We need a six-axis industrial robot arm for the catalogue. The buyers are small machine shops and the integrators who serve them. They want one floor-mounted robot that can load a lathe this month and spray or grind castings the next. It has to carry 20 kg and reach 1,668 mm from the base's axis to the wrist centre. Grippers stick out, so count on the load's centre being up to 100 mm beyond the tool face and 80 mm off its axis. The three main axes should do at least 140°/s and the wrist axes 320°/s. The base should turn through 300° or more, and the arm should come back to a taught point within ±0.1 mm.

It will live in coolant and grinding dust, so IP67. Keep it under 320 kg. The three main axes need mechanical stops that catch the full load at full speed; the safety file asks for them. The customer's own mechanic must be able to regrease the three big joints without taking a joint apart. It bolts to the floor pattern our customers' cells already have, four M14 anchors on a 335 mm square. It takes tools to ISO 9409-1-40-4-M6, and plugs into our existing 380 V cabinet through two size 10B heavy-duty connectors at the base.

We'll build about 400 a year, and the arm without its cabinet should cost us no more than about €15,000. We're machine builders with a foundry nearby. We can cut gears but can't grind their teeth, and there's no budget for big casting or press tools. Two fitters with a hoist put each one together.

**Design reasoning**

## What 20 kg at full stretch asks of each joint

The load's centre can lie √(208² + 80²) = 223 mm from the wrist centre, since the tool face stands 108 mm out. That gives 196 N × 0.223 m = 44 N m at the wrist, plus about 1.4 for the wrist itself.

At the shoulder, with estimated link masses and everything level: 9.81 × (37 × 0.35 + 34 × 0.78 + 14 × 1.25 + 3 × 1.55 + 20 × 1.74) ≈ 950 N m. The elbow sees about 300 N m. The waist carries no weight, but must accelerate about 150 kg m²; at its rated torque that takes 150 × 2.7 / 910 = 0.45 s to full speed.

| Axis | Needs, N m | Motor and gearing | Rated / peak, N m | Speed |
|---|---|---|---|---|
| J1 | acceleration only | 2 kW, gears and hollow cycloidal reducer, 119:1 | 910 / 2,450 | 155°/s |
| J2 | 950 | 2.3 kW, cycloidal, 111:1 | 1,078 / 2,695 | 155°/s |
| J3 | 300 | 1.5 kW, cycloidal, 121:1 | 412 / 1,029 | 172°/s |
| J4 | 45 | 400 W, belt and hollow strain-wave unit, 83:1 | 74 / 216 | 355°/s |
| J5 | 45 | 400 W, belt and strain-wave unit, 100:1 | 52 / 107 | 355°/s |
| J6 | 16 | 400 W, belt, bevel pair and strain-wave unit, 50:1 | 25 / 56 | 355°/s |

The reducers' own output bearings carry the links. With €15,000 to spend, that saves separate main bearings; only the wrist has a second one, in the fork's other cheek. Their tilting ratings must be confirmed with the supplier; J1 sees about 1.1 kN m standing still.

## Where the motors go

| Choice | Alternative | Why it loses |
|---|---|---|
| J3's drive at the elbow | At the shoulder, with a parallel rod | Moves 14.8 kg and saves 14.8 × 9.81 × 0.75 = 109 N m at J2, which J2 doesn't need; adds a rod and its bearings |
| No balancer | Spring or gas cylinder | 950 N m is already inside J2's rating |
| J1's motor beside a hollow reducer | Motor on the axis | It fills the centre, and the cables must wrap round the outside through 344° |
| J5 and J6 motors crosswise in the forearm, on belts | On the J5 axis | A 118 mm motor body sticks out beside a forearm 116 mm wide at its faces |
| The same | Behind the elbow, with nested shafts | Saves about 17 N m at J2; costs long concentric shafts and more bevel gears |

The link lengths give the reach: 150 + 750 + √(755² + 140²) = 1,668 mm.

## One lower arm beside the turret

A single link on one side needs one reducer at each end, and leaves the forearm on the robot's mid-plane. The price is twist, because the load hangs inboard of the link. So I close the cable channel with a cast wall. At 240 mm above the shoulder axis, the section is about 142 × 103 mm with walls of 8 to 13; further up it tapers. Closed, its torsion constant is 4A²/Σ(s/t) ≈ 13 × 10⁶ mm⁴; as an open channel it would be about 0.17 × 10⁶. It's closed only from 216 to 466 mm; the open ends' twist must be worked out.

Twelve M12 screws on a 108 mm circle hold it to J2. At 60 kN each and a friction of 0.15 they hold 12 × 60,000 × 0.15 × 0.054 = 5,800 N m, twice the drive's peak.

## Cables through turning joints

The harness is 30 mm across. It rises through a 48 mm tube in J1, and a 42 mm conduit takes it up the lower arm. The wrist's leads pass through J4 in a 28 mm tube. Torsion cable takes 360° a metre. J1 turns 172° each way over 700 mm of free length, or 245° a metre; J4 turns 167° over 580 mm, or 290° a metre. The harness parts at sockets on the turntable and in the elbow, so either end can be replaced alone.

## Crashes at full speed

J1 carries about ½ × 150 × 2.7² ≈ 550 J. A rigid stop would send that into the castings, so J1 meets a steel finger that bends. It is 20 × 24 mm in S355, and its root yields at 20 × 24²/6 × 345 = 660 N m, since plate over 16 mm thick is rated at 345 MPa. That is 14.4 kN at a 46 mm lever, above the 11.4 kN that the drive can push. In a crash with the drive off it bends about 30° and is then replaced from outside. If still driven, it takes at least 11.4 kN × 23 mm = 260 J more and bends further, so it must be sized for that.

J2 meets rubber buffers on the turret's side cover. Two hardened 16 mm dowels lead the blow into the turret. The harder-loaded one takes an estimated 48 kN, or 48,000/201 = 239 MPa in shear. On the cover it presses at 48,000/(16 × 19) = 158 MPa; A356 yields at about 165, and only as T6. That margin is too thin for an estimated load, so T6 must be specified and steel bushes added. J3 has a sleeved pin one way and a rubber buffer the other.

## Iron up to the elbow, aluminium beyond

The base, turntable, turret and lower arm are stiff, heavy and low, so they are ductile iron. Beyond J3 some 15 kg of castings would weigh about 40 kg in iron. That adds over 200 N m at the shoulder and takes J2 past its rating, so these are A356.

At 400 a year, with no money for large tools, sand patterns suit the hollow pieces. Cast walls get 0.025 mm of draft per mm, and machined faces 2 mm of stock.

| Pieces | Material | Process |
|---|---|---|
| Base, turntable, turret, lower arm | ductile iron | sand cast, milled |
| Side and motor covers, elbow housing and box, forearm, oval covers, wrist | aluminium A356 | sand cast, milled |
| Flat lids, arm cover | aluminium 5052-H32 | laser cut; arm cover bent |
| Panel, battery lid, bottom plate, motor plates, brackets, zero block, anchor washers | steel S235 | laser cut; turret bracket bent |
| J1 stop; shoulder disc | S355; stainless 304 | laser cut |
| J1 pinion and centre gear | 16MnCr5 | turned, hobbed, hardened |
| J1 cable tube, J4 hub, J6 shaft, tool flange | steel C45 | turned |
| Motor flanges, J4 ring, pulley and tube, bearing cap | aluminium 6061-T6 | turned |
| Buffers, stop sleeve | NBR | moulded |
| Gaskets | EPDM foam, NBR | die cut |
| Cell retainer | PA12 | sintered |
| Battery board | FR4 | etched |

Motors, reducers, belts, bearings, seals, connectors and glands are bought.

## Coolant out, grease in

Thin lids and the turret's side cover close on 1.5 mm closed-cell foam, and washers stop it at 1 mm. It's EPDM, which swells in oily coolant, and must become NBR. The other stiff covers close on 1 mm rubber squeezed to 0.8, and the base's bottom plate on an O-ring. Face seals close J1 to J3, and lip seals close J4 and J5. J6 has only its reducer's own seal; that and the 10B sockets must be ordered to IP67.

Grease passes right through each big reducer. J1 and J3 have both plugs outside. J2's outlet lies behind the shoulder disc, which comes off with three screws.

## Order of building

1. Build the waist on a stand, with its harness drawn up through the tube; anchor it.
2. Add the J1 motor, turret and J2 drive.
3. Hoist on the lower arm, then the elbow, built on a bench.
4. Draw the arm harness down through the conduit and plug it in.
5. Bolt on the finished forearm and wrist, close the covers, grease, and zero the axes by pins and notches.

## Check against the brief

| Target | Verdict |
|---|---|
| 20 kg, centre 100 out and 80 off axis | Met on static torque; J2 is tightest, 950 of 1,078 N m, then J5, 45 of 52 |
| Reach 1,668 mm | Met |
| 140 and 320°/s | Met as top speeds: 155 and 355; J5's motor then turns 5,920 of its 6,000 rpm. To be tested when lifting 20 kg at full stretch: J2's motor then gives 950/(111 × 0.8) N m × 300 rad/s = 3,200 W, above its rated 2,300, so its torque curve and heating must be worked out, or a larger motor fitted |
| Base turns 300° | Met: 344° |
| ±0.1 mm | To be tested, from one side |
| IP67 | To be tested, once the foam is NBR and J6's reducer and the sockets are ordered to IP67 |
| Spraying | Open: nothing is explosion-protected; ask the buyer about solvents |
| Under 320 kg | Met: rated 270 kg; my estimate by links, with harness, is 284 |
| Stops on three axes | To be tested, once J1's finger is sized for a driven crash and J2's dowels have their bushes |
| Regreasing | Met, with the disc off for J2 |
| Floor, tool and cabinet interfaces | Met for floor, four M14 on 335 mm, and tool, four M6 on 40 mm; the 10B sockets' poles must be matched to the cabinet's |
| €15,000 | Not costed: quotes are needed; unground gears, flat lids, sand patterns and three equal wrist motors serve it |

Repeatability is the main risk. Unground J1 gears need 0.2 mm of backlash, which is 0.2/78/36.75 × 1,668 = 0.12 mm at full reach, or ±0.06 before the reducers add theirs. From both sides, a usual 1 arcminute of lost motion in J1's reducer adds 0.49 mm, so points must be approached from one side. J4 to J6 have no hard stops and rely on the cabinet's stop circuit. Small shrinkage is to be expected in the thick places of some castings, such as the lower arm's shoulder hub.

design.py (build123d, millimetres) builds the pieces and their assembly, and ends with product, the parts list, where each made piece names the folder of its shop programs. Its other words: bodies: what moves as one, the first standing still; joins: how the copies of a body hold; joints: a tree, each at 0 in the pose drawn; couples: gears, screws, belts and cables; cables: drawn only; order: each copy with the way it comes from, and how far; show: about six seconds of the product at work; stands: false if it is held, hung or bolted down; mounted: what a wall, door or bench holds; carries: the load of its use; yearly: how many are made in a year; spec: the ratings, loads, sizes and flows of such a product; drives: what moves each axis; tools: tool points with their payload; tolerances: datums, sizes and fits that matter, by piece. Part 1 of 5:

FILE: design.py
"""Six-axis industrial arm: 20 kg payload, 1,668 mm reach."""

import math
from dataclasses import dataclass, replace
from functools import cache

from build123d import *


# ---------------------------------------------------------------- axes and pose
J2_X, J2_Z = 150, 545  # shoulder axis, ahead of J1 and above the floor
ARM_L = 750  # J2 to J3
J4_RISE = 140  # J3 to the J4 line
FORE_L = 755  # along J4 to the wrist centre
FLANGE_L = 108  # wrist centre to the tool face
POSE = {"J1": 20, "J2": -39.5, "J3": 13.5, "J4": 0, "J5": 0, "J6": 0}  # from arm upright, forearm level
RANGE = {"J1": (-172, 172), "J2": (-115, 147), "J3": (-98, 83), "J4": (-167, 167), "J5": (-115, 115), "J6": (-360, 360)}

BASE = Rot(0, 0, -POSE["J1"])
TURRET = Location()
ARM = Pos(J2_X, 0, J2_Z) * Rot(0, POSE["J2"], 0)
FORE = ARM * Pos(0, 0, ARM_L) * Rot(0, POSE["J3"], 0) * Pos(0, 0, J4_RISE)  # elbow and forearm: x is the J4 line
WRIST = FORE * Pos(FORE_L, 0, 0)

# ---------------------------------------------------------------- shop sizes
STOCK = 2  # cast on every face that is machined
PRINT = 25  # core prints, past each opening
DRAFT = 0.025  # on cast walls, per mm of depth
LEAD_IN = 0.5  # chamfer on bores and turned edges
SPOT_FACE = 1.5  # depth of a screw's seat in a cast skin
PLAY = 0.04  # off the diameter of a pilot
TIGHT = 0.02  # on the diameter of a bearing's seat or journal; half as much on small ones
LID_T = 3
FOAM_T, FOAM_GAP = 1.5, 1  # self-adhesive closed-cell gasket, free and fitted; a washer, bonded to the cover round each screw, sets the gap
RUBBER_T, RUBBER_GAP = 1, 0.8  # solid gasket, under stiff covers
GASKET_WEB, RULE_BEND = 3.5, 1.5  # round a screw; tightest corner of an opening
DOWEL_PRESS, SEAL_PRESS = 0.03, 0.3  # interference of a steel pin, and of a rubber ring
PITCH = {3: 0.5, 4: 0.7, 5: 0.8, 6: 1, 8: 1.25, 10: 1.5, 12: 1.75, 14: 2, 16: 2}
TAP_DRILL = {3: 2.5, 4: 3.3, 5: 4.2, 6: 5, 8: 6.8, 10: 8.5, 12: 10.2, 14: 12, 16: 14}
CLEARANCE = {3: 3.4, 4: 4.5, 5: 5.5, 6: 6.6, 8: 9, 10: 11, 12: 13.5, 14: 15.5}
COUNTERBORE = {3: 6.5, 4: 8, 5: 10, 6: 11, 8: 15, 10: 18, 12: 20, 14: 24}
HEAD = {3: (5.5, 2.5), 4: (7, 3), 5: (8.5, 4), 6: (10, 5), 8: (13, 6), 10: (16, 8), 12: (18, 10), 14: (21, 12), 16: (24, 14)}  # ISO 4762: across, key
FLUSH_HEAD = 2.24  # ISO 10642: across, in diameters
UP = (Align.CENTER, Align.CENTER, Align.MIN)
FLIP = Rot(180, 0, 0)


def level(z, x=0, y=0):
    """A plane that looks up."""
    return Plane((x, y, z))


def side(y, x=0, z=0):
    """A plane that looks toward -y, drawn on in x and z."""
    return Plane((x, y, z), (1, 0, 0), (0, -1, 0))


def front(x, y=0, z=0):
    """A plane that looks toward +x, drawn on in y and z."""
    return Plane((x, y, z), (0, 1, 0), (1, 0, 0))


def polar(r, angles):
    return [(r * math.cos(math.radians(a)), r * math.sin(math.radians(a))) for a in angles]


def ring(pcd, count, start=0):
    return polar(pcd / 2, [start + 360 * k / count for k in range(count)])


def radial(x, y, z):
    """A place whose x points away from the z axis."""
    return Pos(x, y, z) * Rot(0, 0, math.degrees(math.atan2(y, x)))


def grid(w, h, x=0, y=0):
    return [(x + i * w / 2, y + j * h / 2) for i, j in ((1, 1), (-1, 1), (-1, -1), (1, -1))]


def oblong(w, h, r, x=0, y=0):
    return [(*p, r) for p in grid(w, h, x, y)]


@dataclass(frozen=True)
class Bolts:
    """A pattern of cap screws. Each place lies under a head, with the shank along its -z."""

    places: tuple
    d: int
    length: int
    grip: float  # from the head to the tapped piece
    sink: float = 0  # depth of the counterbore
    through: float = 0  # thickness of the tapped piece, if it is tapped right through
    port: float = 0  # depth of a passage that is drilled on from the thread
    flush: bool = False  # countersunk, ISO 10642: the place lies on top of the head

    @property
    def thread(self):
        return self.through or math.ceil(self.length - self.grip + 1.5 * PITCH[self.d])

    @property
    def drilled(self):
        return self.through or self.port or self.thread + math.ceil(2 * PITCH[self.d])

    @property
    def mouths(self):
        return [p * Pos(0, 0, -self.grip) for p in self.places]

    def at(self, place):
        return replace(self, places=tuple(place * p for p in self.places))


def bolts(plane, points, d, length, grip, back=False, **more):
    """Screws with their heads on a plane; back: they are driven from behind it."""
    return Bolts(tuple(plane.location * Pos(p) * (FLIP if back else Location()) for p in points), d, length, grip, **more)


@dataclass(frozen=True)
class Pin:
    """A parallel pin. Its place lies on a face of the piece that it is pressed into, with z pointing inward."""

    place: Location
    d: int
    length: int
    inside: int

    def at(self, place):
        return replace(self, place=place * self.place)


# ---------------------------------------------------------------- bought drive units, all
@dataclass(frozen=True)
class Plug:
    """Moulded circular plug. Its ring nut reaches over the socket, whose face lies on z = 0."""

    thread: int
    nut: int  # across
    reach: int
    bend: int  # height of the arm's axis
    arm: int


M12, M17, M23 = Plug(12, 15, 8, 14, 30), Plug(17, 22, 9, 16, 36), Plug(23, 27, 10, 20, 50)


@dataclass(frozen=True)
class Clip:
    """Rubber-lined P-clip. Its lower leg lies on z = 0, the bundle runs along y, and the screw stands on +x."""

    d: int
    w: int
    t: float
    liner: float
    hole: float  # from the bundle's axis
    end: float
    run: float  # of the liner along the lower leg
    arc: int  # and round the loop
    washer: tuple

    @property
    def h(self):
        return self.d / 2 + self.liner + self.t

    @property
    def legs(self):
        return 2 * self.t + 0.2


CLAMP, WRIST_CLAMP = Clip(30, 15, 1, 1.8, 25, 32.5, 10.5, 305, (12, 6.4, 1.6)), Clip(16, 12, 0.8, 1.5, 16.5, 22.5, 7, 294, (10, 5.3, 1))


@dataclass(frozen=True)
class Motor:
    """Housed AC servo motor. Its flange lies on z = 0, its shaft points to +z."""

    square: int
    flange: int  # thickness
    pilot: int
    pilot_h: int
    pcd: int
    screw: int
    shaft: int
    shaft_l: int
    key: int  # width
    key_h: float  # above the shaft
    lengths: tuple  # of stator, brake and encoder
    shoulder: int  # on the shaft
    lead: float  # power and brake cable
    plug: Plug  # on that cable


BIG = Motor(130, 12, 110, 5, 145, 8, 22, 55, 6, 2.5, (145, 45, 32), 6, 11, M23)  # 2.3 kW, J2
SHORT = replace(BIG, lengths=(100, 45, 32))  # 2 kW, J1: it lifts off its pad under the hump, and tilts out through the side opening
MID = Motor(100, 10, 95, 3, 115, 8, 19, 55, 6, 2.5, (112, 34, 28), 6, 9, M23)  # 1.5 kW, J3
SMALL = Motor(60, 7, 50, 3, 70, 5, 14, 30, 5, 2, (66, 28, 24), 9, 7, M12)  # 400 W, J4 to J6


@dataclass(frozen=True)
class Cycloid:
    """Two-stage cycloidal reducer with its motor flange. The case seats on z = 0, the output looks to +z."""

    od: int
    flange: int
    pilot: int
    pilot_l: int
    nose: int  # front of the case
    out_d: int
    out_z: int
    adapter: int  # thickness of the motor flange
    spigot: int  # of the motor flange, in the back of the case
    outlet: int  # radius of the grease way through the output
    motor: Motor

    @property
    def motor_z(self):
        return -self.pilot_l - self.adapter


RV110 = Cycloid(244, 22, 196, 22, 36, 170, 44, 24, 164, 30, BIG)
RV40 = Cycloid(190, 24, 158, 20, 32, 134, 42, 22, 126, 42, MID)
ENCODER_LEAD, SPIGOT_H, GREASE_WAY = 6, 4, 6
INPUT_D, INPUT_L, INPUT_SEAL = 35, 70, (35, 52, 7)  # sleeve of the input gear, and its lip seal
HUB_RECESS = 3  # each output stands this deep in its hub
ORING_CORD, ORING_GROOVE = 2, (2.8, 1.6)
MOTOR_ORING, CYCLOID_ORING, FLANGE_ORING, C100_ORINGS = 115, {RV110: 155, RV40: 120}, {RV110: 170, RV40: 130}, (165, 205)  # bores
BOTTOM_ORING, TABLE_ORING, NECK_ORING, J6_ORING, GLAND_ORING = 345, 385, 92, 69, 44
WAIST_SEAL, J2_SEAL, J3_SEAL = (384, 380), (258, 246), (200, 172)  # face seals: across the seat, and across the lip
FACE_SEAL_SEAT, FACE_SEAL_SQUEEZE = 3, 0.8

J1_RATIO, J2_RATIO, J3_RATIO, J4_RATIO, J5_RATIO, J6_RATIO = 36.75, 111, 121, 50, 100, 50
C100_OD, C100_PILOT, C100_CARRIER, C100_SPIGOT, C100_BORE = 250, 199, 176, 100, 66  # hollow J1 reducer, standing on z = 0
C100_FLANGE, C100_CASE, C100_H, C100_GEAR_Z, C100_GEAR_PILOT = (30, 52), (12, 66), 72, 80, 84
SW32_OD, SW32_FLANGE, SW32_BODY, SW32_DEPTH, SW32_OUT_D, SW32_OUT_Z = 138, 11, 113, 32.5, 97, 25  # hollow J4 unit
SW32_BORE, SW32_SHAFT, SW32_IN_D, SW32_IN_Z, SW32_PILOT = 36, 44, 54, -39.5, 56
C100_BEARING_Z, C100_PORT, WAVE_SHAFT = -4, (0, 76), 18
SF20_OD, SF20_FLANGE, SF20_BODY, SF20_OUT_D, SF20_OUT_Z, SF20_PILOT, J5_OUTPUT_PCD = 90, 8, 70, 56, 19, 24, 42  # J5 unit, frame 20
SW20_OD, SW20_FLANGE, SW20_BODY, SW20_DEPTH, SW20_OUT_D, SW20_OUT_Z, SW20_PILOT = 92, 20, 66, 24, 70, 21, 30  # J6 unit

# ---------------------------------------------------------------- stops and zero places
STOP_PIN, STOP_SLEEVE = (16, 40, 25), (29, 14)  # J3's rear stop, a soft steel pin in a rubber sleeve; a crash bends the pin, which is then renewed
SHEAR_PIN, SHEAR_PLAY, SHEAR_BOSS = (16, 40, 20), 0.03, 32  # two hardened dowels under each cover that carries a buffer lead its blow into the link
ZERO_PIN, ZERO_DEPTH, ZERO_BOSS = 8, 10, 20  # J1 to J3 stand at zero when a gauge pin passes from one link into the other
J1_ZERO, J2_ZERO = polar(211, [158.5]), polar(143, [106])
ZERO_NOTCH, NOTCH_OUT, NOTCH_L = 5, 1, 12  # J4 and J6 stand at zero when two notches are in line: across, centre outside the rim, length
J4_ZERO, J6_ZERO = 165, 150  # degrees from +y
J5_ZERO, J5_ZERO_PIN, J5_EAR = 60, (4, 5), (10, 56)  # a pin through an ear of the far cheek, into the wrist

# ---------------------------------------------------------------- base
BASE_R, BASE_TOP_R, BASE_H, BASE_WALL = 200, 197, 165, 9
FOOT_W, FOOT_H, FOOT_R, FOOT_BOSS = 375, 28, 24, (36, 5)
ANCHOR_PITCH, WASHER_D, WASHER_T = 335, 52, 6
BASE_DOWELS, DOWEL_D, DOWEL_POCKET = [(-172, -130), (130, 172)], 8, (20, 8)
DECK_Z, DECK_T, DECK_BOSS = 70, 14, (88, 18)  # floor that carries the J1 reducer
BOTTOM_D, BOTTOM_Z, BOTTOM_LIP = 378, 0.5, (168, 15)  # plate that closes the underside
BASE_RIBS, RIB_T = (45, 90, 135, 225, 270, 315, 0), 9
J1_SEAL, J1_BEARING = (55, 80, 8), (60, 78, 10)
PORT_PAD, PORT_Y, GREASE_Z, GREASE_BAR, DRAIN_Z = (30, 88), 202, 54, 26, 75  # J1's grease inlet, and the drain of the well round its reducer
BOX_X, BOX_W, BOX_H, BOX_WALL = -343, 184, 138, 8  # connector box
PANEL_W, PANEL_H, PANEL_T, PANEL_Z, PANEL_OPENING = 172, 120, 6, 70, (152, 90)
BATTERY_X, BATTERY_Z, BATTERY_LID, BATTERY_OPENING = -282, 140, (90, 126), (66, 102)  # in the roof of the connector box
STOP_X, STOP_Z, STOP_T = -221, (75, 100, 158), 20  # J1's stop is a steel finger on a bar, which a crash bends: heights of its seat, the bar and the tip
STOP_W, STOP_L, STOP_ROOT, STOP_PITCH = 24, 156, 6, 138  # its screws lie outside the turret's disc
TROUGH_W, TROUGH_END, TROUGH_WALL, TROUGH_FLOOR = 28, -83, 6, (12, 27)  # it slides out of the far end, and water runs off there; the floor is thicker under the screws
ZERO_X, ZERO_W, ZERO_Z, ZERO_T = 203, 40, 36, 6  # datum plate

# ---------------------------------------------------------------- turntable and J1 gears
TABLE_Z, TABLE_R, TABLE_T, TABLE_FACE_R = 177, 204, 9, 184
TABLE_HUB_R, TABLE_RIB_R, GEAR_ROOM_Z, PINION_ROOM = 134, 174, 170, (60, 134)
LUG_PCD, LUG_D, LUG_Z, LUG_COUNT, LUG_ROUND = 422, 22, 161, 12, 3
DOG_W, DOG_Z = 24, 146  # meets the stop on the base at 173.5 degrees
DOG_WEB = [(194, -44, 0), (216, -10, 0), (216, 10, 0), (194, 44, 0)]
SEAL_TRACK = (178, 198)  # radii of the machined ring on which the waist seal runs
TABLE_DOWELS, TABLE_DOWEL_L = [(0, 165), (0, -165)], 30
MODULE, PINION_TEETH, WHEEL_TEETH, BACKLASH = 2, 24, 78, 0.1  # the flanks are hobbed before hardening and not ground, so the backlash leaves room for the quench
J1_OFFSET = MODULE * (PINION_TEETH + WHEEL_TEETH) / 2
J1_MOTOR_Z = 203
WHEEL_W, WHEEL_WEB, PINION_W, PINION_L, PINION_HUB = 16, 8, 20, BIG.shaft_l - BIG.shoulder, 36
J1_TUBE_D, J1_TUBE_BORE, J1_TUBE_Z, J1_COLLAR = 60, 48, (55, 190), (64, 4)
J1_JOURNAL_Z, SEAL_CONE = 143, (5, 1.85)  # the tube is thinner below its bearing, and enters the seal on a cone of 20 degrees

# ---------------------------------------------------------------- turret
DISC_R, DISC_TOP, DISC_RECESS = 223, 205, 181
TURRET_NEAR, TURRET_FAR, TURRET_FRONT, TURRET_WALL = -120, 114, 192, 9
HUMP_EDGE = [(20, 520, 20), (-64, 503, 40), (-124, 453, 40), (-156, 384, 60), (-170, 338, 40)]
HUMP_CROWN = [(20, 562, 20), (-52, 536, 40), (-118, 504, 40), (-168, 452, 60), (-194, 385, 40)]
HUMP_ROWS = [(TURRET_NEAR, 0), (-97, 0.1), (-55, 1), (55, 1), (TURRET_FAR, -0.3)]  # y, share of the way from edge to crown
DRUM_R, DRUM_FACE, DRUM_BORE, J2_SEAT, J2_SEAT_T = 137, -128, 250, -90, 24
SEAM_Y, SEAM_T, SEAM_BORE = -25, 24, 220  # flange for the motor cover
SEAM_WINDOW = oblong(70, 40, 10, J2_X, 436)  # for the J2 leads
OCTAGON = [(292, 556, 60), (285, 642, 25), (242, 686, 25), (75, 686, 25), (11, 622, 25), (11, 462, 25), (72, 404, 25), (234, 404, 25), (276, 436, 25)]
COWL_LUGS, COWL_LUG_D, COWL_LUG_T = [(3, 590), (36, 427)], 22, 12
COWL_PAD = (60, 58, 27)  # inside the motor cover, for the long screws through the ears
COWL_Y, COWL_BOSS, COWL_END, COWL_WALL = 112, 206, 196, 5  # shoulder motor cover
COWL_LUMP, COWL_LUMP_Y = oblong(16, 40, 4, 287, 565), (60, 100)
COWL_HOLLOW = oblong(16, 30, 3, 282, 565)  # the lump is cored out to the wall's thickness
DRUM_BOSS, TOP_BOSS = (front(294, -55, 572), 20), (level(693, 188, -33), 12)
LIFT_AT, LIFT_Z, LIFT_BOSS = [(165, -42), (228, -42)], 689, (32, 34)  # seats for an M12 eye; each boss runs on inside, and keeps its thread blind
INLET_X, INLET_RIB = 272, 16  # J2's grease runs from the drum's boss along a rib to the seam
NOTCH_X, NOTCH_Z = -14, 378  # the turret steps back round the motor cover
EAR_R, EAR_D, EAR_ANGLES = 143, 26, ((35, 46), (-43, -54))
SHELF_X, SHELF_Z, SHELF_T = 228, 307, 20
FRONT_RIBS, FRONT_RIB_T, FRONT_RIB_TOP, FRONT_RIB_X = (-64, 16, 92), (28, 12), 368, 216
EYE_X, EYE_Y, EYE_Z, EYE_BOSS, EYE_TURN = -129, -64, 515, 36, -15
COVER_Y, COVER_T, COVER_SINK = -122, 12, 4  # side cover
COVER_PINS = [((116, 278), (146, 278)), ((-138, 268), (-162, 268))]  # each shear dowel, and the root of its lugs
COVER = [(167, 218, 10), (167, 403, 12), (54, 407, 120), (16, 500, 10), (-66, 494, 30), (-120, 449, 40), (-151, 381, 60), (-166, 338, 40), (-166, 218, 10)]
CABLE_BOX = [(-4, 230, 8), (-4, 360, 10), (-46, 360, 15), (-140, 311, 20), (-166, 285, 20), (-166, 250, 14), (-148, 230, 10)]
CABLE_BOX_Y, CABLE_BOX_WALL = -220, 6
RAMP_AT, RAMP_FORWARD, RAMP_OUTWARD = (41, -172, 303), 20, 32  # sloping seat of the gland
RAMP_X, RAMP_Z, STEP_X, STEP_Y, RAMP_ROUND = 84, 226, 139, -192, 3
GLAND_H, GLAND_HEX, GLAND_SOCKET, GLAND_THREAD_L, GLAND_NUT_T = 48, 58, 24, 13, 7
GLAND_PLATE, GLAND_THREAD, GLAND_BORE, CONDUIT_D = (78, 84), 40, 33, 42  # the corrugated conduit is drawn smooth
BUFFER_L, BUFFER_LOW, BUFFER_HIGH, BUFFER_OUT = 44, 15, 33, 54  # 90 Shore A
BUFFER_SEAT, BUFFER_BACKING = 9, 12  # its screw lies deep, out of the arm's reach, and a thick wall of the cable box takes the blow
BUFFER_SLEEVE, BUFFER_SLEEVE_HEAD, BUFFER_BORE = 9, (12, 1.5), 8.7

# ---------------------------------------------------------------- lower arm, along its own z
ARM_INNER, ARM_FACE, ARM_PARTING, ARM_OUTER = -104, -106, -133, -246
ARM_WIDE = [(120, 30, 0), (71, 104, 80), (71, 285, 0), (68, 440, 900), (88, ARM_L, 0)]  # half of the side outline, on the parting
ARM_NARROW = [(98, 33, 0), (68.5, 76, 40), (68.5, 285, 0), (50, 520, 500), (58, ARM_L, 0)]  # and toward the cover
ARM_FRONT = [(-140, 0, 0), (-140, 360, 500), (ARM_FACE, 560, 500), (ARM_FACE, ARM_L, 0), (-139, ARM_L, 0), (-168, 584, 70), (-209, 540, 10), (-209, 480, 0), (-245, 267, 0), (-245, 114, 10),
             (-175, 68, 30), (-157, 31, 0), (-157, 0, 0)]  # seen from ahead
ARM_FLOOR = [(-151, 60, 0), (-151, 350, 300), (-141, 440, 300), (-141, 655, 40), (-125, 684, 0), (-125, ARM_L, 0), (-270, ARM_L, 0), (-270, 60, 0)]  # of the cable channel
CHANNEL = [[(58, 74, 26), (58, 285, 0), (55, 440, 900), (60, ARM_L - 22, 0)], [(57.5, 74, 26), (57.5, 285, 0), (39, 520, 500), (46, ARM_L - 22, 0)]]  # half of it, on the parting and toward the cover
BRIDGE = [(32, 216, 15), (56, 130, 0), (100, 130, 0), (100, 520, 0), (44, 520, 0), (21, 466, 15)]  # half of the wall that closes the channel to a box under the cover
BRIDGE_UNDER, DRIVER_HOLE = [(-235, 100, 0), (-235, 267, 200), (-200, 480, 0), (-200, 540, 0), (-280, 540, 0), (-280, 100, 0)], 16
SHOULDER_R, SHOULDER_IN, SHOULDER_STEP, SHOULDER_RIM_R, SHOULDER_OUT = 126, -131, -158, 102, -176
DISC_D, DISC_Y, DISC_T, DISC_FLAT, SHOULDER_FLOOR, SHOULDER_WELL = 164, -168, 1.5, 74, -152, 132
HUB_R, HUB_IN, HUB_OUT, HUB_FLOOR, HUB_WELL = 89, -103, -141, -123, 124
ARM_COVER_Y, ARM_COVER_BENDS, ARM_COVER_T = (-243, -210), (285, 480), 3
ARM_COVER = [(50, 118, 4), (70, 118, 6), (70, 285, 0), (57, 480, 0), (57, 535, 6), (37, 535, 4), (21, 470, 15)]  # right half, from the lower notch
ARM_COVER_NOTCH = (32, 212, 15)
ARM_COVER_HOLE = 5.8  # ISO 273 coarse, since two bends lie between its screws
CLIP_AT, CLIP_H, CLIP_W = [(260, -168), (425, -147)], 36, 20  # z and y of the seats of the conduit clips
ARM_PAD_X, ARM_PAD_Y, ARM_PAD_Z = 76, -144, 398
J3_STOP_AT = (-51, 614)  # meets the back of the elbow at -99 degrees

# ---------------------------------------------------------------- elbow
ELBOW_NEAR, ELBOW_FAR, ELBOW_FRONT, ELBOW_TOP, ELBOW_UNDER, ELBOW_WALL = -100, 154, 188, 82, -72, 7
ELBOW_DRUM_R, RING_R, RING_T, RING_BORE, J3_SEAT, J3_SEAT_T = (112, 97), 125, 16, 192, -64, 22
RING_HOLE_R, RING_HOLES, RING_SCREWS = 110, (0, 60, 90, 120, 150, 180, 210, 240, 270, 300), (30, -30)
RING_SINK, J3_ZERO = 4, polar(RING_HOLE_R, [255])  # the heads of the two screws are sunk, to pass under the arm
NOSE_R, NOSE_X, KEEL_R, KEEL_X = 72, 205, 80, 90  # the nose runs on under the housing as a keel
NOSE_LUG_H, NOSE_LUG_Z = 36, -8
FEED_PAD = (26, 38)  # the front wall is thicker between the near face and the nose's lug, so that a riser feeds the nose
REAR_RIB = (28, 48)  # width, and how far it runs along the drum
RIM_LUGS, RIM_LUG_D = polar(94.5, (7, -54, -88)), 18  # they grow out of the drum toward its far rim
ELBOW_WINDOW = oblong(80, 60, 20, 100, 24)
HATCH, HATCH_COVER, HATCH_T, LEDGE_X, LEDGE_T = (68, 92), (78, 122), 4, 143, 8  # J4 motor's opening and seat
WEDGE = [(179, -60, 18), (179, 95, 16), (16, 97, 30), (-110, 46, 16), (-110, 12, 12), (42, 12, 45), (104, -60, 22)]
WEDGE_Y, WEDGE_LIP, WEDGE_ROOT_X, WEDGE_WALL, WEDGE_FLOOR, WEDGE_SINK = -235, 16, -84, 6, 8, 11
WEDGE_GLAND, GLAND_FLANGE = (-40, -197, 9), 62
PAD_X, PAD_Y, PAD_Z, PAD_CORNER = (112, 158), (-215, -112), -52, 5  # pocket of the J3 buffer under the cable box
PAD_TIP, PAD_BACKING = [(119, -69.5, 6), (148, -73, 6)], 8  # 90 Shore A, bonded in; it meets the arm at 85 degrees
BOX_PINS = [((137, -33), (137, -50)), ((157, 16), (174, 16))]  # each shear dowel, and the root of its boss in the box
INLET_AT, INLET_BOSS = (60, -40), (22, 16)  # J3's grease inlet in the rear wall
J4_RING_L, J4_SEAL, J4_HUB_D, J4_HUB_L, J4_HUB_T, J4_SPIGOT = 27, (90, 110, 12), 136, 15, 9, (84, 4)
J4_TUBE_D, J4_TUBE_BORE, J4_TUBE_X = 32, 28, 144

# ---------------------------------------------------------------- forearm and wrist
NECK_X = NOSE_X + SW32_OUT_Z + J4_HUB_L + J4_HUB_T
NECK_T, NECK_R, NECK_BORE, NECK_RIB_W, NECK_END = 13, (47, 43), 70, 30, 385
FORE_R, FORE_Y, FORE_REAR, FORE_WALL, FORE_SIDE = 53, 58, 406, 7, 8
FORK_Y, FORK_ROOT, FORK_NOSE, CHEEK_SEAT = 43.5, 634, 684, 50
OVAL_SCREW_R, OVAL_LUG_D, OVAL_FLANGE, OVAL_H, OVAL_TOP_R, OVAL_WALL = 50, 12, 5, 35, 35, 4
MOTOR_WINDOW, PLATE_W, PLATE_H, PLATE_T, PLATE_SLIDE = (66, 63), 64, 84, 5, 3
PLUG_WINDOW = 65  # how far the window at the back of a wrist motor runs past its plugs
WRIST_R, WRIST_Y, WRIST_FACE, WRIST_NOSE, WRIST_ROOM, WRIST_WEB, WRIST_PASSAGE = 43, 41.5, 68, 46, 60, 8, 42
WRIST_BEARING, SHAFT_BEARING, J5_SEAL = (50, 65, 7), (15, 28, 7), (70, 78, 5)
SHAFT_SEAL, SHAFT_SEAL_SEAT, SHAFT_CONE = (15, 26, 7), 9, (2.2, 1)  # between the shaft's bearings, it keeps the grease from the belt; the shaft enters it on a cone
WRIST_BEARING_SEAT = 14.5  # depth; the inner ring slides on its cap, so that the J5 reducer alone places the wrist along the axis
MITRE_MODULE, MITRE_TEETH, MITRE_FACE, MITRE_BACK, MITRE_BORE, MITRE_HUB, MITRE_TIP, MITRE_SET = 1.5, 20, 7, 29, 10, 22, 12, 24
NOSE_NOTCH_R = 48
TOOL_D, TOOL_PCD, TOOL_BORE, TOOL_DISC = 50, 40, 25, 4  # tool face to ISO 9409-1-40-4-M6
NICKEL = 0.005  # the nose, recess and pin hole of the tool face are cut with room for their plating, and are h8 and H7 with it
TOOL_DOWEL = (6 + 2 * NICKEL, -8)
KEY_L, KEY_PLAY, SET_SCREW = 16, 0.3, (4, 6)

# ---------------------------------------------------------------- belts, HTD 5M
BELT_PITCH, BELT_W, BELT_BACK, BELT_LAND = 5, 9, 1.17, 0.57
BELT_TOOTH = [(0.58, 1.94), (1.07, 1.61), (1.44, 0.97), (1.8, 0)]
PULLEY_TEETH, J4_PULLEY_TEETH, GROOVE_W, GROOVE_DEPTH = 24, 40, 3.2, 2.2
PULLEY_FACE, PULLEY_FLANGE, PULLEY_HUB, PULLEY_L, PULLEY_GAP = 11, (42, 1), 27, 21, 9  # gap: from the motor's flange
J4_PULLEY_L, J4_PULLEY_RECESS = 16, 2
BELT_TEETH = {"J4": 78, "J5": 104, "J6": 146}
J4_MOTOR_Y = 114.3  # where the J4 belt is taut
J5_MOTOR_X, J6_MOTOR_X = (FORE_L - (BELT_TEETH[j] - PULLEY_TEETH) * BELT_PITCH / 2 for j in ("J5", "J6"))
BELT_MID = PULLEY_GAP + PULLEY_FLANGE[1] + PULLEY_FACE / 2

# ---------------------------------------------------------------- connector panel and battery lid
SOCKET_AT, SOCKET, SOCKET_CUTOUT, SOCKET_DEPTH = [(-36, 0), (36, 0)], (43, 93, 29), (35, 65), 16  # heavy-duty bulkhead housings, size 10B
SOCKET_LEVER = (57, 56, 12)  # across, reach from its pivot, height
BOARD_AT, BOARD, BOARD_HOLES = (0, -22), (36, 42, 1.6), (28, 34)
SOCKET_FLANGE, SOCKET_HOLES, SOCKET_Z = 4, (32, 83), PANEL_T + RUBBER_GAP
STANDOFF_D, STANDOFF_L, STANDOFF_THREAD = 4.2, 6, 5  # blind; the length that stands behind the lid
CELL_AT, CELL_D, CELL_L = (0, 22), 14.5, 25
RETAINER_T, RETAINER_FOOT, RETAINER_HOLE, RETAINER_LEAD_WAY = 2, (52, 14), 21, (22, 9)
RETAINER_HOLES = [(CELL_AT[0] + s * RETAINER_HOLE, CELL_AT[1]) for s in (-1, 1)]
STANDOFFS = grid(*BOARD_HOLES, *BOARD_AT) + RETAINER_HOLES

# ---------------------------------------------------------------- harness
ARM_LEADS = [MID.lead, ENCODER_LEAD] + 3 * [SMALL.lead, ENCODER_LEAD]  # diameters: power and encoder lead of J3 to J6
ARM_BUNDLE = [(0, 0)] + ring(23, 7, 90)  # and their places in the glands
BUNDLE = [(0, 9.6), (-5.7, -3.4), (0, -9.6), (12, -1.4), (9.1, 5.5), (6.1, -1.7), (8.8, -7.6), (0.1, -1), (-11.6, 0), (-8.4, -8.7), (-8.8, 7.6), (-4.7, 2.6)]  # all twelve, packed to 30.3 across
J1_BUSH_BORE, J4_BUSH_BORE, BUSH_L, BUSH_HEAD, GLAND_INSERT = 40, 21, 15, 3, 10  # the leads slide and twist in the bushes
WRIST_BUNDLE = [(-3.1, -3.1), (3.5, -3.5), (3.1, 3.1), (-3.5, 3.5)]  # the four of J5 and J6
BOX_WALL_X, CLAMP_X, CLAMP_Z, EARTH_Y, PAD_W = -BASE_R - 2, -261, 15, 35, 18
FLOOR_PAD = [(CLAMP_X, -CLAMP.end), (CLAMP_X, EARTH_Y)]  # ends of a machined pad in the connector box, which is left bare for the earth
TABLE_CLAMP_AT, ARCH_Z, ARCH_R = (46, 85), 250, 44  # the harness rises from the tube in an arch, and comes down to its second clamp
TABLE_PAD = [(TABLE_CLAMP_AT[0], TABLE_CLAMP_AT[1] + y) for y in (8, -CLAMP.end)]
BRACKET_T, SOCKET_NECK, SOCKET_TAIL, SOCKET_COLLAR, SOCKET_NUT_T = 3, 7, 14, (4, 3), 3  # the harness parts at sockets in two brackets; collar: wider than the neck, and thick
SOCKET_MOUNT = {M12: (16, 19), M17: (20, 24)}  # thread of the neck, and its nut across flats
BRACKET_X, BRACKET_Y, BRACKET_Z, BRACKET_PITCH, BRACKET_FOOT = 132, 8, 228, 30, 27  # on the turntable: middle column, back, and lowest row
BRACKET_PAD = [(BRACKET_X + s * 36, BRACKET_Y - 17) for s in (-1, 1)]
BRACKET_TOP, PORT_PLAY = BRACKET_Z + 3.5 * BRACKET_PITCH, 0.3
BRACKET_PORTS = [(-1, 0), (-1, 3), (0, 3), (1, 3), (0, 1), (1, 0), (-1, 1), (1, 1), (-1, 2), (1, 2), (0, 2), (0, 0)]  # column and row of each lead, J1 to J6
STRIP_X, STRIP_Y, STRIP_Z, STRIP_W, STRIP_PITCH, STRIP_END = 22, 20, 46, 24, 25, 23  # under the elbow's roof: first socket, back, and height
STRIP_LUGS = [STRIP_X - STRIP_END, STRIP_X + 3 * STRIP_PITCH + STRIP_END]
ROOF_LUG, LUG_SPOT = 16, 7  # across and thick; how far its face is milled above the screw
ELBOW_CLAMP_AT, FORE_CLAMP_AT = (-20, 100, 31), (375, -30, 0)  # the wrist's leads twist between these two
HOSE, INLET_HOSE = (8, 10, 7, 13.6, 20), (6, 6, 5, 11, 19)  # J1's grease outlet, and the inlets of J2 and J3: hose, and its fitting's thread, thread length, body and height
EARTH_WASHER = (11.8, 6.8, 1.6)
TERMINAL_HOLE, TERMINAL_W, TERMINAL_T, TERMINAL_L, TERMINAL_TUBE, TERMINAL_BORE, TERMINAL_BARREL = 6.4, 10, 1.7, 23, 5.5, 3.8, 8  # ring terminal, 6 mm2

# ---------------------------------------------------------------- where the units sit, each in its link's frame
J1_UNIT = Pos(0, 0, DECK_Z)
J1_MOTOR = Pos(-J1_OFFSET, 0, J1_MOTOR_Z) * FLIP * Rot(0, 0, 90)
J1_GEAR = Pos(0, 0, DECK_Z + C100_GEAR_Z) * Rot(0, 0, 180 / WHEEL_TEETH)
J2_UNIT = side(J2_SEAT, J2_X, J2_Z).location
J2_MOTOR = J2_UNIT * Pos(0, 0, RV110.motor_z) * Rot(0, 0, -90)
J2_OUTPUT = side(J2_SEAT).location
J3_UNIT = side(J3_SEAT, 0, -J4_RISE).location
J3_MOTOR = J3_UNIT * Pos(0, 0, RV40.motor_z) * Rot(0, 0, 90)
J3_OUTPUT = side(J3_SEAT, 0, ARM_L).location
J4_UNIT = front(NOSE_X).location
J4_MOTOR = front(LEDGE_X, J4_MOTOR_Y).location * Rot(0, 0, 180)
J5_UNIT = side(CHEEK_SEAT, FORE_L).location
J5_OUTPUT = side(CHEEK_SEAT).location
J5_MOTOR = side(FORE_Y, J5_MOTOR_X).location * Rot(0, 180, 0)
J6_MOTOR = side(-FORE_Y, J6_MOTOR_X).location * Rot(0, 0, 180)
J6_CAP = side(-CHEEK_SEAT, FORE_L).location * FLIP
J6_SHAFT = side(0, FORE_L).location
J6_UNIT = front(WRIST_FACE).location
J6_INPUT = front(0).location * Rot(0, 0, 180 / MITRE_TEETH)
PANEL_FACE = Plane((BOX_X, 0, PANEL_Z), (0, -1, 0), (-1, 0, 0))
PANEL, BATTERY = PANEL_FACE.offset(RUBBER_GAP), level(BATTERY_Z + RUBBER_GAP, BATTERY_X)
GREASE_PORT = level(DECK_Z, *C100_PORT)  # drilled square from the deck down to the passage
BOX_CLAMP, TABLE_CLAMP = Pos(CLAMP_X, 0, CLAMP_Z) * Rot(0, 0, -90), Pos(*TABLE_CLAMP_AT, J1_TUBE_Z[1] - J1_COLLAR[1]) * Rot(0, 0, -90)
ELBOW_CLAMP, FORE_CLAMP = (Plane(at, (0, 0, 1), (0, 1, 0)).location for at in (ELBOW_CLAMP_AT, FORE_CLAMP_AT))
BRACKET_SEAT = level(TABLE_CLAMP.position.Z)
TURRET_PORTS = [side(BRACKET_Y, BRACKET_X + i * BRACKET_PITCH, BRACKET_Z + j * BRACKET_PITCH) for i, j in BRACKET_PORTS]
ELBOW_PORTS = [side(STRIP_Y, STRIP_X + k * STRIP_PITCH, STRIP_Z).reverse() for k in range(4)]
PORT_PLUGS = 3 * [M17, M12] + 6 * [M12]
REAR_LEAN, ELBOW_MID = math.degrees(math.atan2(ELBOW_DRUM_R[0] - ELBOW_DRUM_R[1], ELBOW_FAR - ELBOW_NEAR + 2 * STOCK)), (ELBOW_NEAR + ELBOW_FAR) / 2
REAR_WALL = Plane(Pos(-sum(ELBOW_DRUM_R) / 2, ELBOW_MID) * Rot(0, 0, -REAR_LEAN) * front(0, -ELBOW_MID).location)  # the elbow's, looking in along J4
RAMP = Plane(Pos(RAMP_AT) * Rot(0, RAMP_FORWARD, 0) * Rot(RAMP_OUTWARD, 0, 0))
BUFFERS = [side(COVER_Y - COVER_T, -42, CABLE_BOX[1][1]).location, side(COVER_Y - COVER_T, STEP_X, 294).location * Rot(0, 0, -90)]
RETAINER = Pos(CELL_AT) * FLIP
SHAFT_KEY = Plane((SMALL.shaft / 2 + SMALL.key_h - SMALL.key, 0, FORE_Y + PULLEY_GAP + PULLEY_L / 2), (0, 0, 1), (1, 0, 0)).location
PULLEY_SET = Plane((0, SMALL.shaft / 2 + SET_SCREW[1], PULLEY_L - 4), (1, 0, 0), (0, 1, 0)).location
MITRE_SET_SCREW = front(MITRE_BORE / 2 - 0.5 + SET_SCREW[1], 0, MITRE_SET).location
GLAND_SEAT = RAMP.offset(FOAM_GAP)
LOWER_GLAND = GLAND_SEAT.offset(LID_T).location
BOX_LID, WEDGE_LID, FAR_PLATE, HATCH_SEAT = side(CABLE_BOX_Y - FOAM_GAP), side(WEDGE_Y - FOAM_GAP), side(ELBOW_FAR + FOAM_GAP), front(ELBOW_FRONT + FOAM_GAP)
COWL_RIM, COVER_BACK, WEDGE_ROOT = SEAM_Y + RUBBER_GAP, COVER_Y - FOAM_GAP, ELBOW_NEAR - RUBBER_GAP
UPPER_GLAND = Pos(WEDGE_GLAND) * FLIP

# ---------------------------------------------------------------- pins; each dowel clocks a link on the one before it, and lies in its reducer's frame
J3_STOP = Pin(side(ARM_FACE, *J3_STOP_AT).location, *STOP_PIN)
COVER_DOWELS, BOX_DOWELS = ([Pin(side(y, *at).reverse().location, *SHEAR_PIN) for at, _ in pins] for y, pins in ((COVER_Y, COVER_PINS), (ELBOW_NEAR, BOX_PINS)))
DIAMOND_DOWEL, SMALL_DOWEL = (6, TABLE_DOWEL_L, 10), (4, 12)  # the diamond pin's head is wider than its shank, and lies captive between its shoulder and the floor of its hole
DIAMOND_LAND, DIAMOND_PLAY = 1.5, 0.025  # beside a pilot or a round dowel, a diamond head only clocks the link, and takes up the error in their distance
DOWEL_ZONE = 0.04  # position of the holes for the turret's two dowels
TABLE_DIAMOND = Pin(radial(*TABLE_DOWELS[1], TABLE_Z + STOCK) * FLIP, *DIAMOND_DOWEL)
OUTPUT_DOWEL = {RV110: Pin(radial(0, -72, RV110.out_z), *DIAMOND_DOWEL), RV40: Pin(radial(-8, 54, RV40.out_z), *DIAMOND_DOWEL)}
J4_DOWEL = Pin(Rot(0, 0, 15) * Pos(40.5, 0, SW32_OUT_Z), *SMALL_DOWEL, 7)
NECK_DOWEL = Pin(Rot(0, 0, 45) * Pos(58, 0, NECK_X - NOSE_X) * FLIP, *SMALL_DOWEL, 8)
J5_DOWEL, J6_DOWEL = Pin(Pos(J5_OUTPUT_PCD / 2, 0, SF20_OUT_Z), *SMALL_DOWEL, 7), Pin(Pos(-TOOL_PCD / 2, 0, SW20_OUT_Z), *SMALL_DOWEL, 7)

# ---------------------------------------------------------------- screws
# Grade 12.9 on reducers, the dog and its stop, 8.8 elsewhere. All but the earth screw are set in threadlocker, which also seals plugs, and screws that reach a closed room
ANCHOR_Z = FOOT_H + FOOT_BOSS[1] + WASHER_T
ANCHORS = bolts(level(ANCHOR_Z), grid(ANCHOR_PITCH, ANCHOR_PITCH), 14, ANCHOR_Z, ANCHOR_Z)  # they go on 125 into the floor, and are drawn down to it
BOTTOM_BOLTS = bolts(level(BOTTOM_Z), ring(BOTTOM_D - 18, 8, 22.5), 4, 8, LID_T, back=True, flush=True)
ZERO_BOLTS = bolts(front(ZERO_X + ZERO_T), grid(26, 26, 0, ZERO_Z), 4, 12, ZERO_T)
PANEL_BOLTS = bolts(level(PANEL_T), grid(PANEL_W - 16, PANEL_H - 16) + [(0, PANEL_H / 2 - 8), (0, 8 - PANEL_H / 2)], 5, 14, PANEL_T + RUBBER_GAP)
BATTERY_BOLTS = bolts(level(PANEL_T), grid(BATTERY_LID[0] - 14, BATTERY_LID[1] - 14), 5, 14, PANEL_T + RUBBER_GAP, through=BATTERY_Z - BOX_H + BOX_WALL)
SOCKET_BOLTS = bolts(level(SOCKET_Z + SOCKET_FLANGE), [p for at in SOCKET_AT for p in grid(*SOCKET_HOLES, *at)], 4, 10, SOCKET_FLANGE + RUBBER_GAP, through=PANEL_T)
CLAMP_BOLT, WRIST_CLAMP_BOLT = (bolts(level(c.legs + c.washer[2]), [(c.hole, 0)], *size, c.legs + c.washer[2]) for c, size in ((CLAMP, (6, 12)), (WRIST_CLAMP, (5, 10))))
STOP_BOLTS = bolts(level(STOP_Z[1]), [(STOP_X, s * STOP_PITCH / 2) for s in (-1, 1)], 10, 40, STOP_Z[1] - STOP_Z[0])
BRACKET_BOLTS = bolts(BRACKET_SEAT.offset(BRACKET_T), [(BRACKET_X + s * 25, BRACKET_PAD[0][1]) for s in (-1, 1)], 6, 12, BRACKET_T)
STRIP_BOLTS = bolts(side(STRIP_Y + BRACKET_T), [(x, STRIP_Z) for x in STRIP_LUGS], 5, 12, BRACKET_T, back=True)
EARTH_BOLT = bolts(level(CLAMP_Z + TERMINAL_T + EARTH_WASHER[2]), [(CLAMP_X, EARTH_Y)], 6, 10, TERMINAL_T + EARTH_WASHER[2])
DRAIN_PLUG = bolts(side(PORT_Y), [(0, DRAIN_Z)], 10, 10, 0, back=True, through=20)
C100_BOLTS = bolts(level(60), ring(142, 9, 30), 10, 75, 60, sink=C100_H - 60, through=DECK_BOSS[1])
TABLE_BOLTS = bolts(level(166), polar(116.5, range(-135, 136, 30)), 10, 65, 166 - DECK_Z - C100_FLANGE[1], sink=TABLE_Z + STOCK - 166, through=C100_FLANGE[1] - C100_FLANGE[0])
WHEEL_BOLTS = bolts(level(WHEEL_WEB), ring(100, 6), 6, 14, WHEEL_WEB, through=7.5)
TURRET_BOLTS = bolts(level(DISC_TOP), polar(LUG_PCD / 2, range(60, 301, 30)), 8, 40, DISC_TOP - TABLE_Z, through=TABLE_Z - LUG_Z, flush=True)  # countersunk
FRONT_BOLTS = bolts(level(LUG_Z), polar(LUG_PCD / 2, (-30, 30)), 8, 30, TABLE_Z - LUG_Z, back=True, flush=True)  # from below, where the ribs stand over the disc
DOG_BOLT = bolts(level(DOG_Z), [(LUG_PCD / 2, 0)], 8, 45, TABLE_Z - DOG_Z, back=True, flush=True)  # draws the dog up against the turret's disc
BIG_BOLTS, MID_BOLTS = (bolts(level(-m.flange), ring(m.pcd, 4, 45), m.screw, length, m.flange, back=True) for m, length in ((BIG, 25), (MID, 20)))
SMALL_BOLTS = bolts(level(-SMALL.flange), ring(SMALL.pcd, 4, 45), SMALL.screw, 12, SMALL.flange, back=True, through=PLATE_T)
MOTOR_BOLTS = {BIG: BIG_BOLTS, SHORT: BIG_BOLTS, MID: MID_BOLTS, SMALL: SMALL_BOLTS}
PINION_WASHER = (30, 8.4, 1.5)
PINION_BOLT = bolts(level(BIG.shoulder + PINION_L + PINION_WASHER[2]), [(0, 0)], 8, 20, PINION_WASHER[2])
SHAFT_END = {m: bolts(level(m.shaft_l), [(0, 0)], 8, 18, 0) for m in (BIG, SHORT, MID)}
CASE_BOLTS = {RV110: bolts(level(RV110.flange), ring(220, 12, 15), 12, 45, RV110.flange, through=J2_SEAT_T),
              RV40: bolts(level(RV40.flange), ring(175, 16), 8, 40, RV40.flange, through=J3_SEAT_T)}
OUTPUT_BOLTS = {RV110: bolts(level(J2_SEAT - SHOULDER_FLOOR), ring(108, 12, 15), 12, 35, J2_SEAT - SHOULDER_FLOOR - RV110.out_z),
                RV40: bolts(level(J3_SEAT - HUB_FLOOR), [(x, z) for x in (-37, 37) for z in (-28, 0, 28)], 14, 35, J3_SEAT - HUB_FLOOR - RV40.out_z)}
ADAPTER_BOLTS = {u: bolts(level(u.motor_z + 6), ring(u.pilot - 14, 6), 5, 25, u.adapter - 6, back=True, sink=6) for u in (RV110, RV40)}
INPUT_BOLT = {u: bolts(level(u.motor_z + u.motor.shaft_l + 6), [(0, 0)], 8, 20, 5, sink=INPUT_L - u.motor.shaft_l - 6) for u in (RV110, RV40)}
# The grease of J2 and J3 goes in at a plug outside, by a hose to the motor flange, and out through the output
FLANGE_INLET = {u: bolts(level(0), [(s * (u.motor.square / 2 + 7), 0)], *INLET_HOSE[1:3], 0, back=True, port=u.adapter - 2) for u, s in ((RV110, 1), (RV40, -1))}
J2_INLET = bolts(DRUM_BOSS[0], [(0, 0)], 6, 8, 0, port=DRUM_BOSS[0].origin.X - INLET_X + 3)

SEAM_INLET = bolts(side(SEAM_Y), [(INLET_X, DRUM_BOSS[0].origin.Z)], *INLET_HOSE[1:3], 0, back=True, port=SEAM_Y - DRUM_BOSS[0].origin.Y + 3)
J3_INLET = bolts(REAR_WALL, [INLET_AT], 6, 8, 0, back=True, through=INLET_BOSS[1])
EAR_BOLTS = bolts(side(DRUM_FACE, J2_X, J2_Z), polar(EAR_R, sum(EAR_ANGLES, ())), 8, 120, COWL_RIM - DRUM_FACE)  # they hold the front of the motor cover
TOP_PLUGS = bolts(level(LIFT_Z), LIFT_AT, 12, 12, 0)  # blank two threads for a lifting eye
LIFT_HOLES = replace(TOP_PLUGS, length=20.5)  # DIN 580 M12 seats on its collar
J1_PLUG = bolts(side(PORT_Y), [(0, GREASE_Z)], 16, 20, 0, back=True, port=PORT_Y - C100_PORT[1] + 4)  # grease goes in here, and up through the reducer
J1_OUTLET = bolts(level(TABLE_Z + STOCK), [(80, -35)], *HOSE[1:3], 0, through=TABLE_Z + STOCK - GEAR_ROOM_Z + 2)  # and out of the gear room's roof, by a hose to the purge plug
J2_PLUG = bolts(side(SHOULDER_FLOOR), [(0, RV110.outlet)], 8, 12, 0, through=J2_SEAT - RV110.out_z - SHOULDER_FLOOR)
# The robot is lifted from three eyes round its centre of mass, never from one: the rigger screws a second M10 into the far thread, and an M12 in place of the front shoulder plug.
EYE_HOLE = bolts(level(EYE_Z), [(EYE_X, EYE_Y), (EYE_X, -EYE_Y)], 10, 17, 0)
COWL_BOLTS = bolts(side(SEAM_Y + COWL_LUG_T), COWL_LUGS, 8, 30, COWL_LUG_T, back=True, sink=SPOT_FACE, through=SEAM_T)
COVER_BOLTS = bolts(side(COVER_Y - COVER_T + COVER_SINK), [(-139, 383), (2, 485), (155, 391), (155, 230), (-156, 228)], 6, 20, COVER_T - COVER_SINK, sink=COVER_SINK, through=12)  # the last, behind the box
LID_BOLTS = bolts(BOX_LID.offset(LID_T), [(-16, 348), (-131, 302), (-138, 241), (-16, 241)], 5, 12, LID_T + FOAM_GAP)
RAMP_BOLTS = bolts(GLAND_SEAT.offset(LID_T), grid(GLAND_PLATE[0] - 16, GLAND_PLATE[1] - 16), 5, 12, LID_T + FOAM_GAP)
BUFFER_BOLT = bolts(level(BUFFER_SEAT), [(29, 11)], 6, 20, BUFFER_SEAT, through=COVER_T - FOAM_GAP)
PURGE_PLUG = bolts(side(STEP_Y), [(110, 246)], 10, 10, 0, through=20)
DISC_BOLTS = bolts(side(DISC_Y - DISC_T), polar(74.5, (-55, -125)) + [(0, 69)], 4, 8, DISC_T)
J3_PLUG = bolts(side(HUB_FLOOR, 0, ARM_L), [(0, RV40.outlet)], 8, 12, 0, through=J3_SEAT - RV40.out_z - HUB_FLOOR)
ARM_COVER_BOLTS = [bolts(side(y - ARM_COVER_T), [(x, z), (-x, z)], 5, 12, ARM_COVER_T) for y, x, z in zip(ARM_COVER_Y, (61, 47), (133, 517))]
ARM_PAD_HOLE = bolts(front(ARM_PAD_X), [(ARM_PAD_Y, ARM_PAD_Z)], 6, 6, 0)
CLIP_BOLTS = [bolts(side(y - 6), [(0, z)], 8, 20, 6, through=30) for z, y in CLIP_AT]
RING_BOLTS = bolts(side(ELBOW_NEAR + RING_SINK, 0, -J4_RISE), polar(RING_HOLE_R, RING_SCREWS), 6, 6, 0, sink=RING_SINK)
RING_SPARES = bolts(side(ELBOW_NEAR, 0, -J4_RISE), polar(RING_HOLE_R, RING_HOLES), 6, 8, 0)
FAR_BOLTS = bolts(FAR_PLATE.offset(-LID_T), [(172, 70), (172, -60), (18, 70), (-87, 30), (88, -85)] + [(x, z - J4_RISE) for x, z in polar(88, (170, 240, 305))], 5, 12, LID_T + FOAM_GAP, back=True)
HATCH_BOLTS = bolts(HATCH_SEAT.offset(HATCH_T), grid(50, 106, J4_MOTOR_Y), 4, 14, HATCH_T + FOAM_GAP, through=ELBOW_WALL + 2)
WEDGE_BOLTS = bolts(side(ELBOW_NEAR - WEDGE_FLOOR), [(156, 50), (156, -18), (28, 56), (-50, 34), (106, -24)], 6, 20, WEDGE_FLOOR, through=12)
WEDGE_LID_BOLTS = bolts(WEDGE_LID.offset(LID_T), [(160, 85), (12, 86), (-100, 30), (50, 12), (141, -50)], 5, 12, LID_T + FOAM_GAP)
GLAND_BOLTS = bolts(level(5), grid(48, 48), 4, 12, 5, through=14)
J4_RING_BOLTS = bolts(level(SW32_FLANGE + J4_RING_L - 6), ring(125, 12), 5, 45, SW32_FLANGE + J4_RING_L - 6, sink=6)
J4_HUB_BOLTS = bolts(level(SW32_OUT_Z + 18), ring(66, 12), 5, 25, 18, sink=10)
J4_PULLEY_BOLTS = bolts(level(SW32_IN_Z - J4_PULLEY_L + J4_PULLEY_RECESS), ring(45, 6), 4, 20, J4_PULLEY_L - J4_PULLEY_RECESS, back=True)
NECK_BOLTS = bolts(front(NECK_X + NECK_T), polar(58, [q + a for q in range(45, 360, 90) for a in (-12, 12)]), 6, 22, NECK_T, through=J4_HUB_T)
PLATE_BOLTS = bolts(level(PLATE_T), grid(36, 73), 4, 12, PLATE_T, through=LEDGE_T)
FORE_PLATE_BOLTS = replace(PLATE_BOLTS, through=FORE_SIDE)
CHEEK_BOLTS = bolts(level(-SF20_FLANGE), ring(78, 8, 22.5), 4, 14, SF20_FLANGE, back=True, through=CHEEK_SEAT - FORK_Y)
J5_OUTPUT_BOLTS = bolts(level(SF20_OUT_Z + WRIST_WEB), ring(J5_OUTPUT_PCD, 8, 22.5), 4, 14, WRIST_WEB)
J6_BOLTS = bolts(level(SW20_FLANGE - 4.5), ring(81, 8, 22.5), 4, 25, SW20_FLANGE - 4.5, sink=4.5)
WRIST_PLUGS = [bolts(level(z - WRIST_R + SPOT_FACE), [(x, 0)], 5, 6, 0, back=True, sink=SPOT_FACE, port=depth) for x, z, depth in ((36, 0.5, 22), (0, 0, 14))]  # grease in and out, for the mitre gears
TOOL_BOLTS = bolts(level(SW20_OUT_Z + TOOL_DISC), ring(61, 12, 15), 4, 10, TOOL_DISC)
TOOL_HOLES = bolts(level(FLANGE_L - WRIST_FACE), ring(TOOL_PCD, 4, 45), 6, 8, 0)
OVAL_SCREWS = [(FORE_REAR + k * (FORE_L - FORE_REAR) / 4, z) for k in range(5) for z in (-OVAL_SCREW_R, OVAL_SCREW_R)] + [(FORE_REAR - OVAL_SCREW_R, 0), (FORE_L + OVAL_SCREW_R, 0)]
OVAL_BOLTS = bolts(level(OVAL_FLANGE), OVAL_SCREWS, 4, 12, OVAL_FLANGE + RUBBER_GAP, sink=10)
OVALS = [side(-FORE_Y - RUBBER_GAP).location, side(FORE_Y + RUBBER_GAP).location * FLIP]
BOARD_BOLTS = bolts(level(-STANDOFF_L - BOARD[2]), grid(*BOARD_HOLES, *BOARD_AT), 3, 6, BOARD[2], back=True)
RETAINER_BOLTS = bolts(level(-STANDOFF_L - RETAINER_T), RETAINER_HOLES, 3, 6, RETAINER_T, back=True)


# ================================================================ features that several pieces share
def outline(corners, plane=Plane.XY):
    """A face within corners (x, y, radius)."""
    with BuildSketch() as sketch:
        with BuildLine():
            FilletPolyline(*[c[:2] for c in corners], radius=[c[2] for c in corners], close=True)
        make_face()
    return plane * sketch.face()


def inset(corners, by):
    """The corners of an anticlockwise outline, moved inward."""
    moved = []
    for before, (x, y, r), after in zip(corners[-1:] + corners[:-1], corners, corners[1:] + corners[:1]):
        u, v = Vector(x - before[0], y - before[1]).normalized(), Vector(after[0] - x, after[1] - y).normalized()
        shift = Vector(-u.Y - v.Y, u.X + v.X) * (by / (1 + u.dot(v)))
        moved.append((x + shift.X, y + shift.Y, r and max(r - math.copysign(1, u.cross(v).Z) * by, 3)))
    return moved


def slab(corners, plane, depth, mode=Mode.ADD):
    extrude(outline(corners, plane), abs(depth), dir=plane.z_dir * math.copysign(1, depth), mode=mode)


def taper(sections, mode=Mode.ADD):
    """Straight-sided loft through (corners, plane)."""
    loft([outline(*s) for s in sections], ruled=True, mode=mode)


def posts(plane, points, d, depth, mode=Mode.ADD):
    """Round bosses or bores, from a plane along its normal."""
    with Locations([plane.location * Pos(*p, min(depth, 0)) for p in points]):
        Cylinder(d / 2, abs(depth), align=UP, mode=mode)


def drafted(corners, plane, depth):
    """A cast wall, which leans in from the plane."""
    taper([(corners, plane), (inset(corners, DRAFT * abs(depth)), plane.offset(depth))])


def bosses(plane, points, d, height):
    with Locations([plane.location * Pos(p) * (FLIP if height < 0 else Location()) for p in points]):
        Cone(d / 2, d / 2 - DRAFT * abs(height), abs(height), align=UP)


def post(plane, d, depth, mode=Mode.ADD):
    posts(plane, [(0, 0)], d, depth, mode)


def spin(profile, plane=Plane.XY, mode=Mode.ADD):
    """Revolves (r, z) or (r, z, radius) about the plane's normal."""
    section = Plane(plane.origin, plane.x_dir, -plane.y_dir)
    revolve(outline([(*p, 0)[:3] for p in profile], section), Axis(plane.origin, plane.z_dir), mode=mode)


def seat(plane, d, depth):
    """A machined bore into a face, with its lead-in."""
    spin([(0, 0), (0, -depth), (d / 2, -depth), (d / 2, -LEAD_IN), (d / 2 + LEAD_IN, 0)], plane, Mode.SUBTRACT)


def blend(body, r, where=lambda edge: True):
    """Fillets the corner that the last feature has made with the body."""
    fillet([edge for edge in body.edges(Select.NEW) if where(edge)], r)


def along_y(edge):
    return abs(edge.tangent_at(0.5).Y) > 0.99


def skim(plane):
    """Takes the stock off a whole face."""
    split(bisect_by=plane, keep=Keep.BOTTOM)


def chamfered(profile):
    """An anticlockwise (r, z) profile with its outside corners broken."""
    out = []
    for a, b, c in zip(profile[-1:] + profile[:-1], profile, profile[1:] + profile[:1]):
        u, v = (Vector(b) - Vector(a)).normalized(), (Vector(c) - Vector(b)).normalized()
        corner = b[0] > 0 and u.cross(v).Z > 0.99
        out += [(p.X, p.Y) for p in (Vector(b) - u * LEAD_IN, Vector(b) + v * LEAD_IN)] if corner else [b]
    return out


def clearance(*patterns):
    for b in patterns:
        with Locations(list(b.places)):
            if b.grip:
                Cylinder(CLEARANCE[b.d] / 2, b.grip, align=(Align.CENTER, Align.CENTER, Align.MAX), mode=Mode.SUBTRACT)
            if b.sink:
                Cylinder(COUNTERBORE[b.d] / 2, b.sink, align=UP, mode=Mode.SUBTRACT)
            if b.flush:
                Cone(0, FLUSH_HEAD * b.d / 2, FLUSH_HEAD * b.d / 2, align=(Align.CENTER, Align.CENTER, Align.MAX), mode=Mode.SUBTRACT)


def tapped(*patterns):
    for b in patterns:
        with Locations([m * FLIP for m in b.mouths]):
            Cylinder(b.d / 2, b.thread, align=UP, mode=Mode.SUBTRACT)
            if not b.through:
                Cylinder(TAP_DRILL[b.d] / 2, b.drilled, align=UP, mode=Mode.SUBTRACT)


def pressed(*pins):
    """The tight hole of each pin."""
    for pin in pins:
        post(Plane(pin.place), pin.d - DOWEL_PRESS, pin.inside + 2, Mode.SUBTRACT)


def slipped(*pins, play=0):
    """Its hole in the other piece."""
    for pin in pins:
        post(Plane(pin.place), pin.d + play, pin.inside - pin.length - 2, Mode.SUBTRACT)


def notches(plane, r, angles, length):
    """Round zero notches in a rim of radius r, below the plane."""
    posts(plane, polar(r + NOTCH_OUT, angles), ZERO_NOTCH, -length, Mode.SUBTRACT)


def lug(plane, ends, width, depth, mode=Mode.ADD):
    """A boss with two round ends."""
    with BuildSketch(plane) as slot:
        SlotCenterPoint((Vector(ends[0]) + Vector(ends[1])) / 2, ends[1], width)
    extrude(slot.sketch, depth, mode=mode)


def pad(ends, z, height, mode=Mode.ADD):
    """A narrow pad with round ends."""
    lug(level(z), ends, PAD_W, height, mode)


def plate(corners, thickness, *patterns, plane=Plane.XY):
    """A flat cover with its screw holes."""
    with BuildPart() as cover:
        slab(corners, plane, thickness)
        clearance(*patterns)
    return cover.part
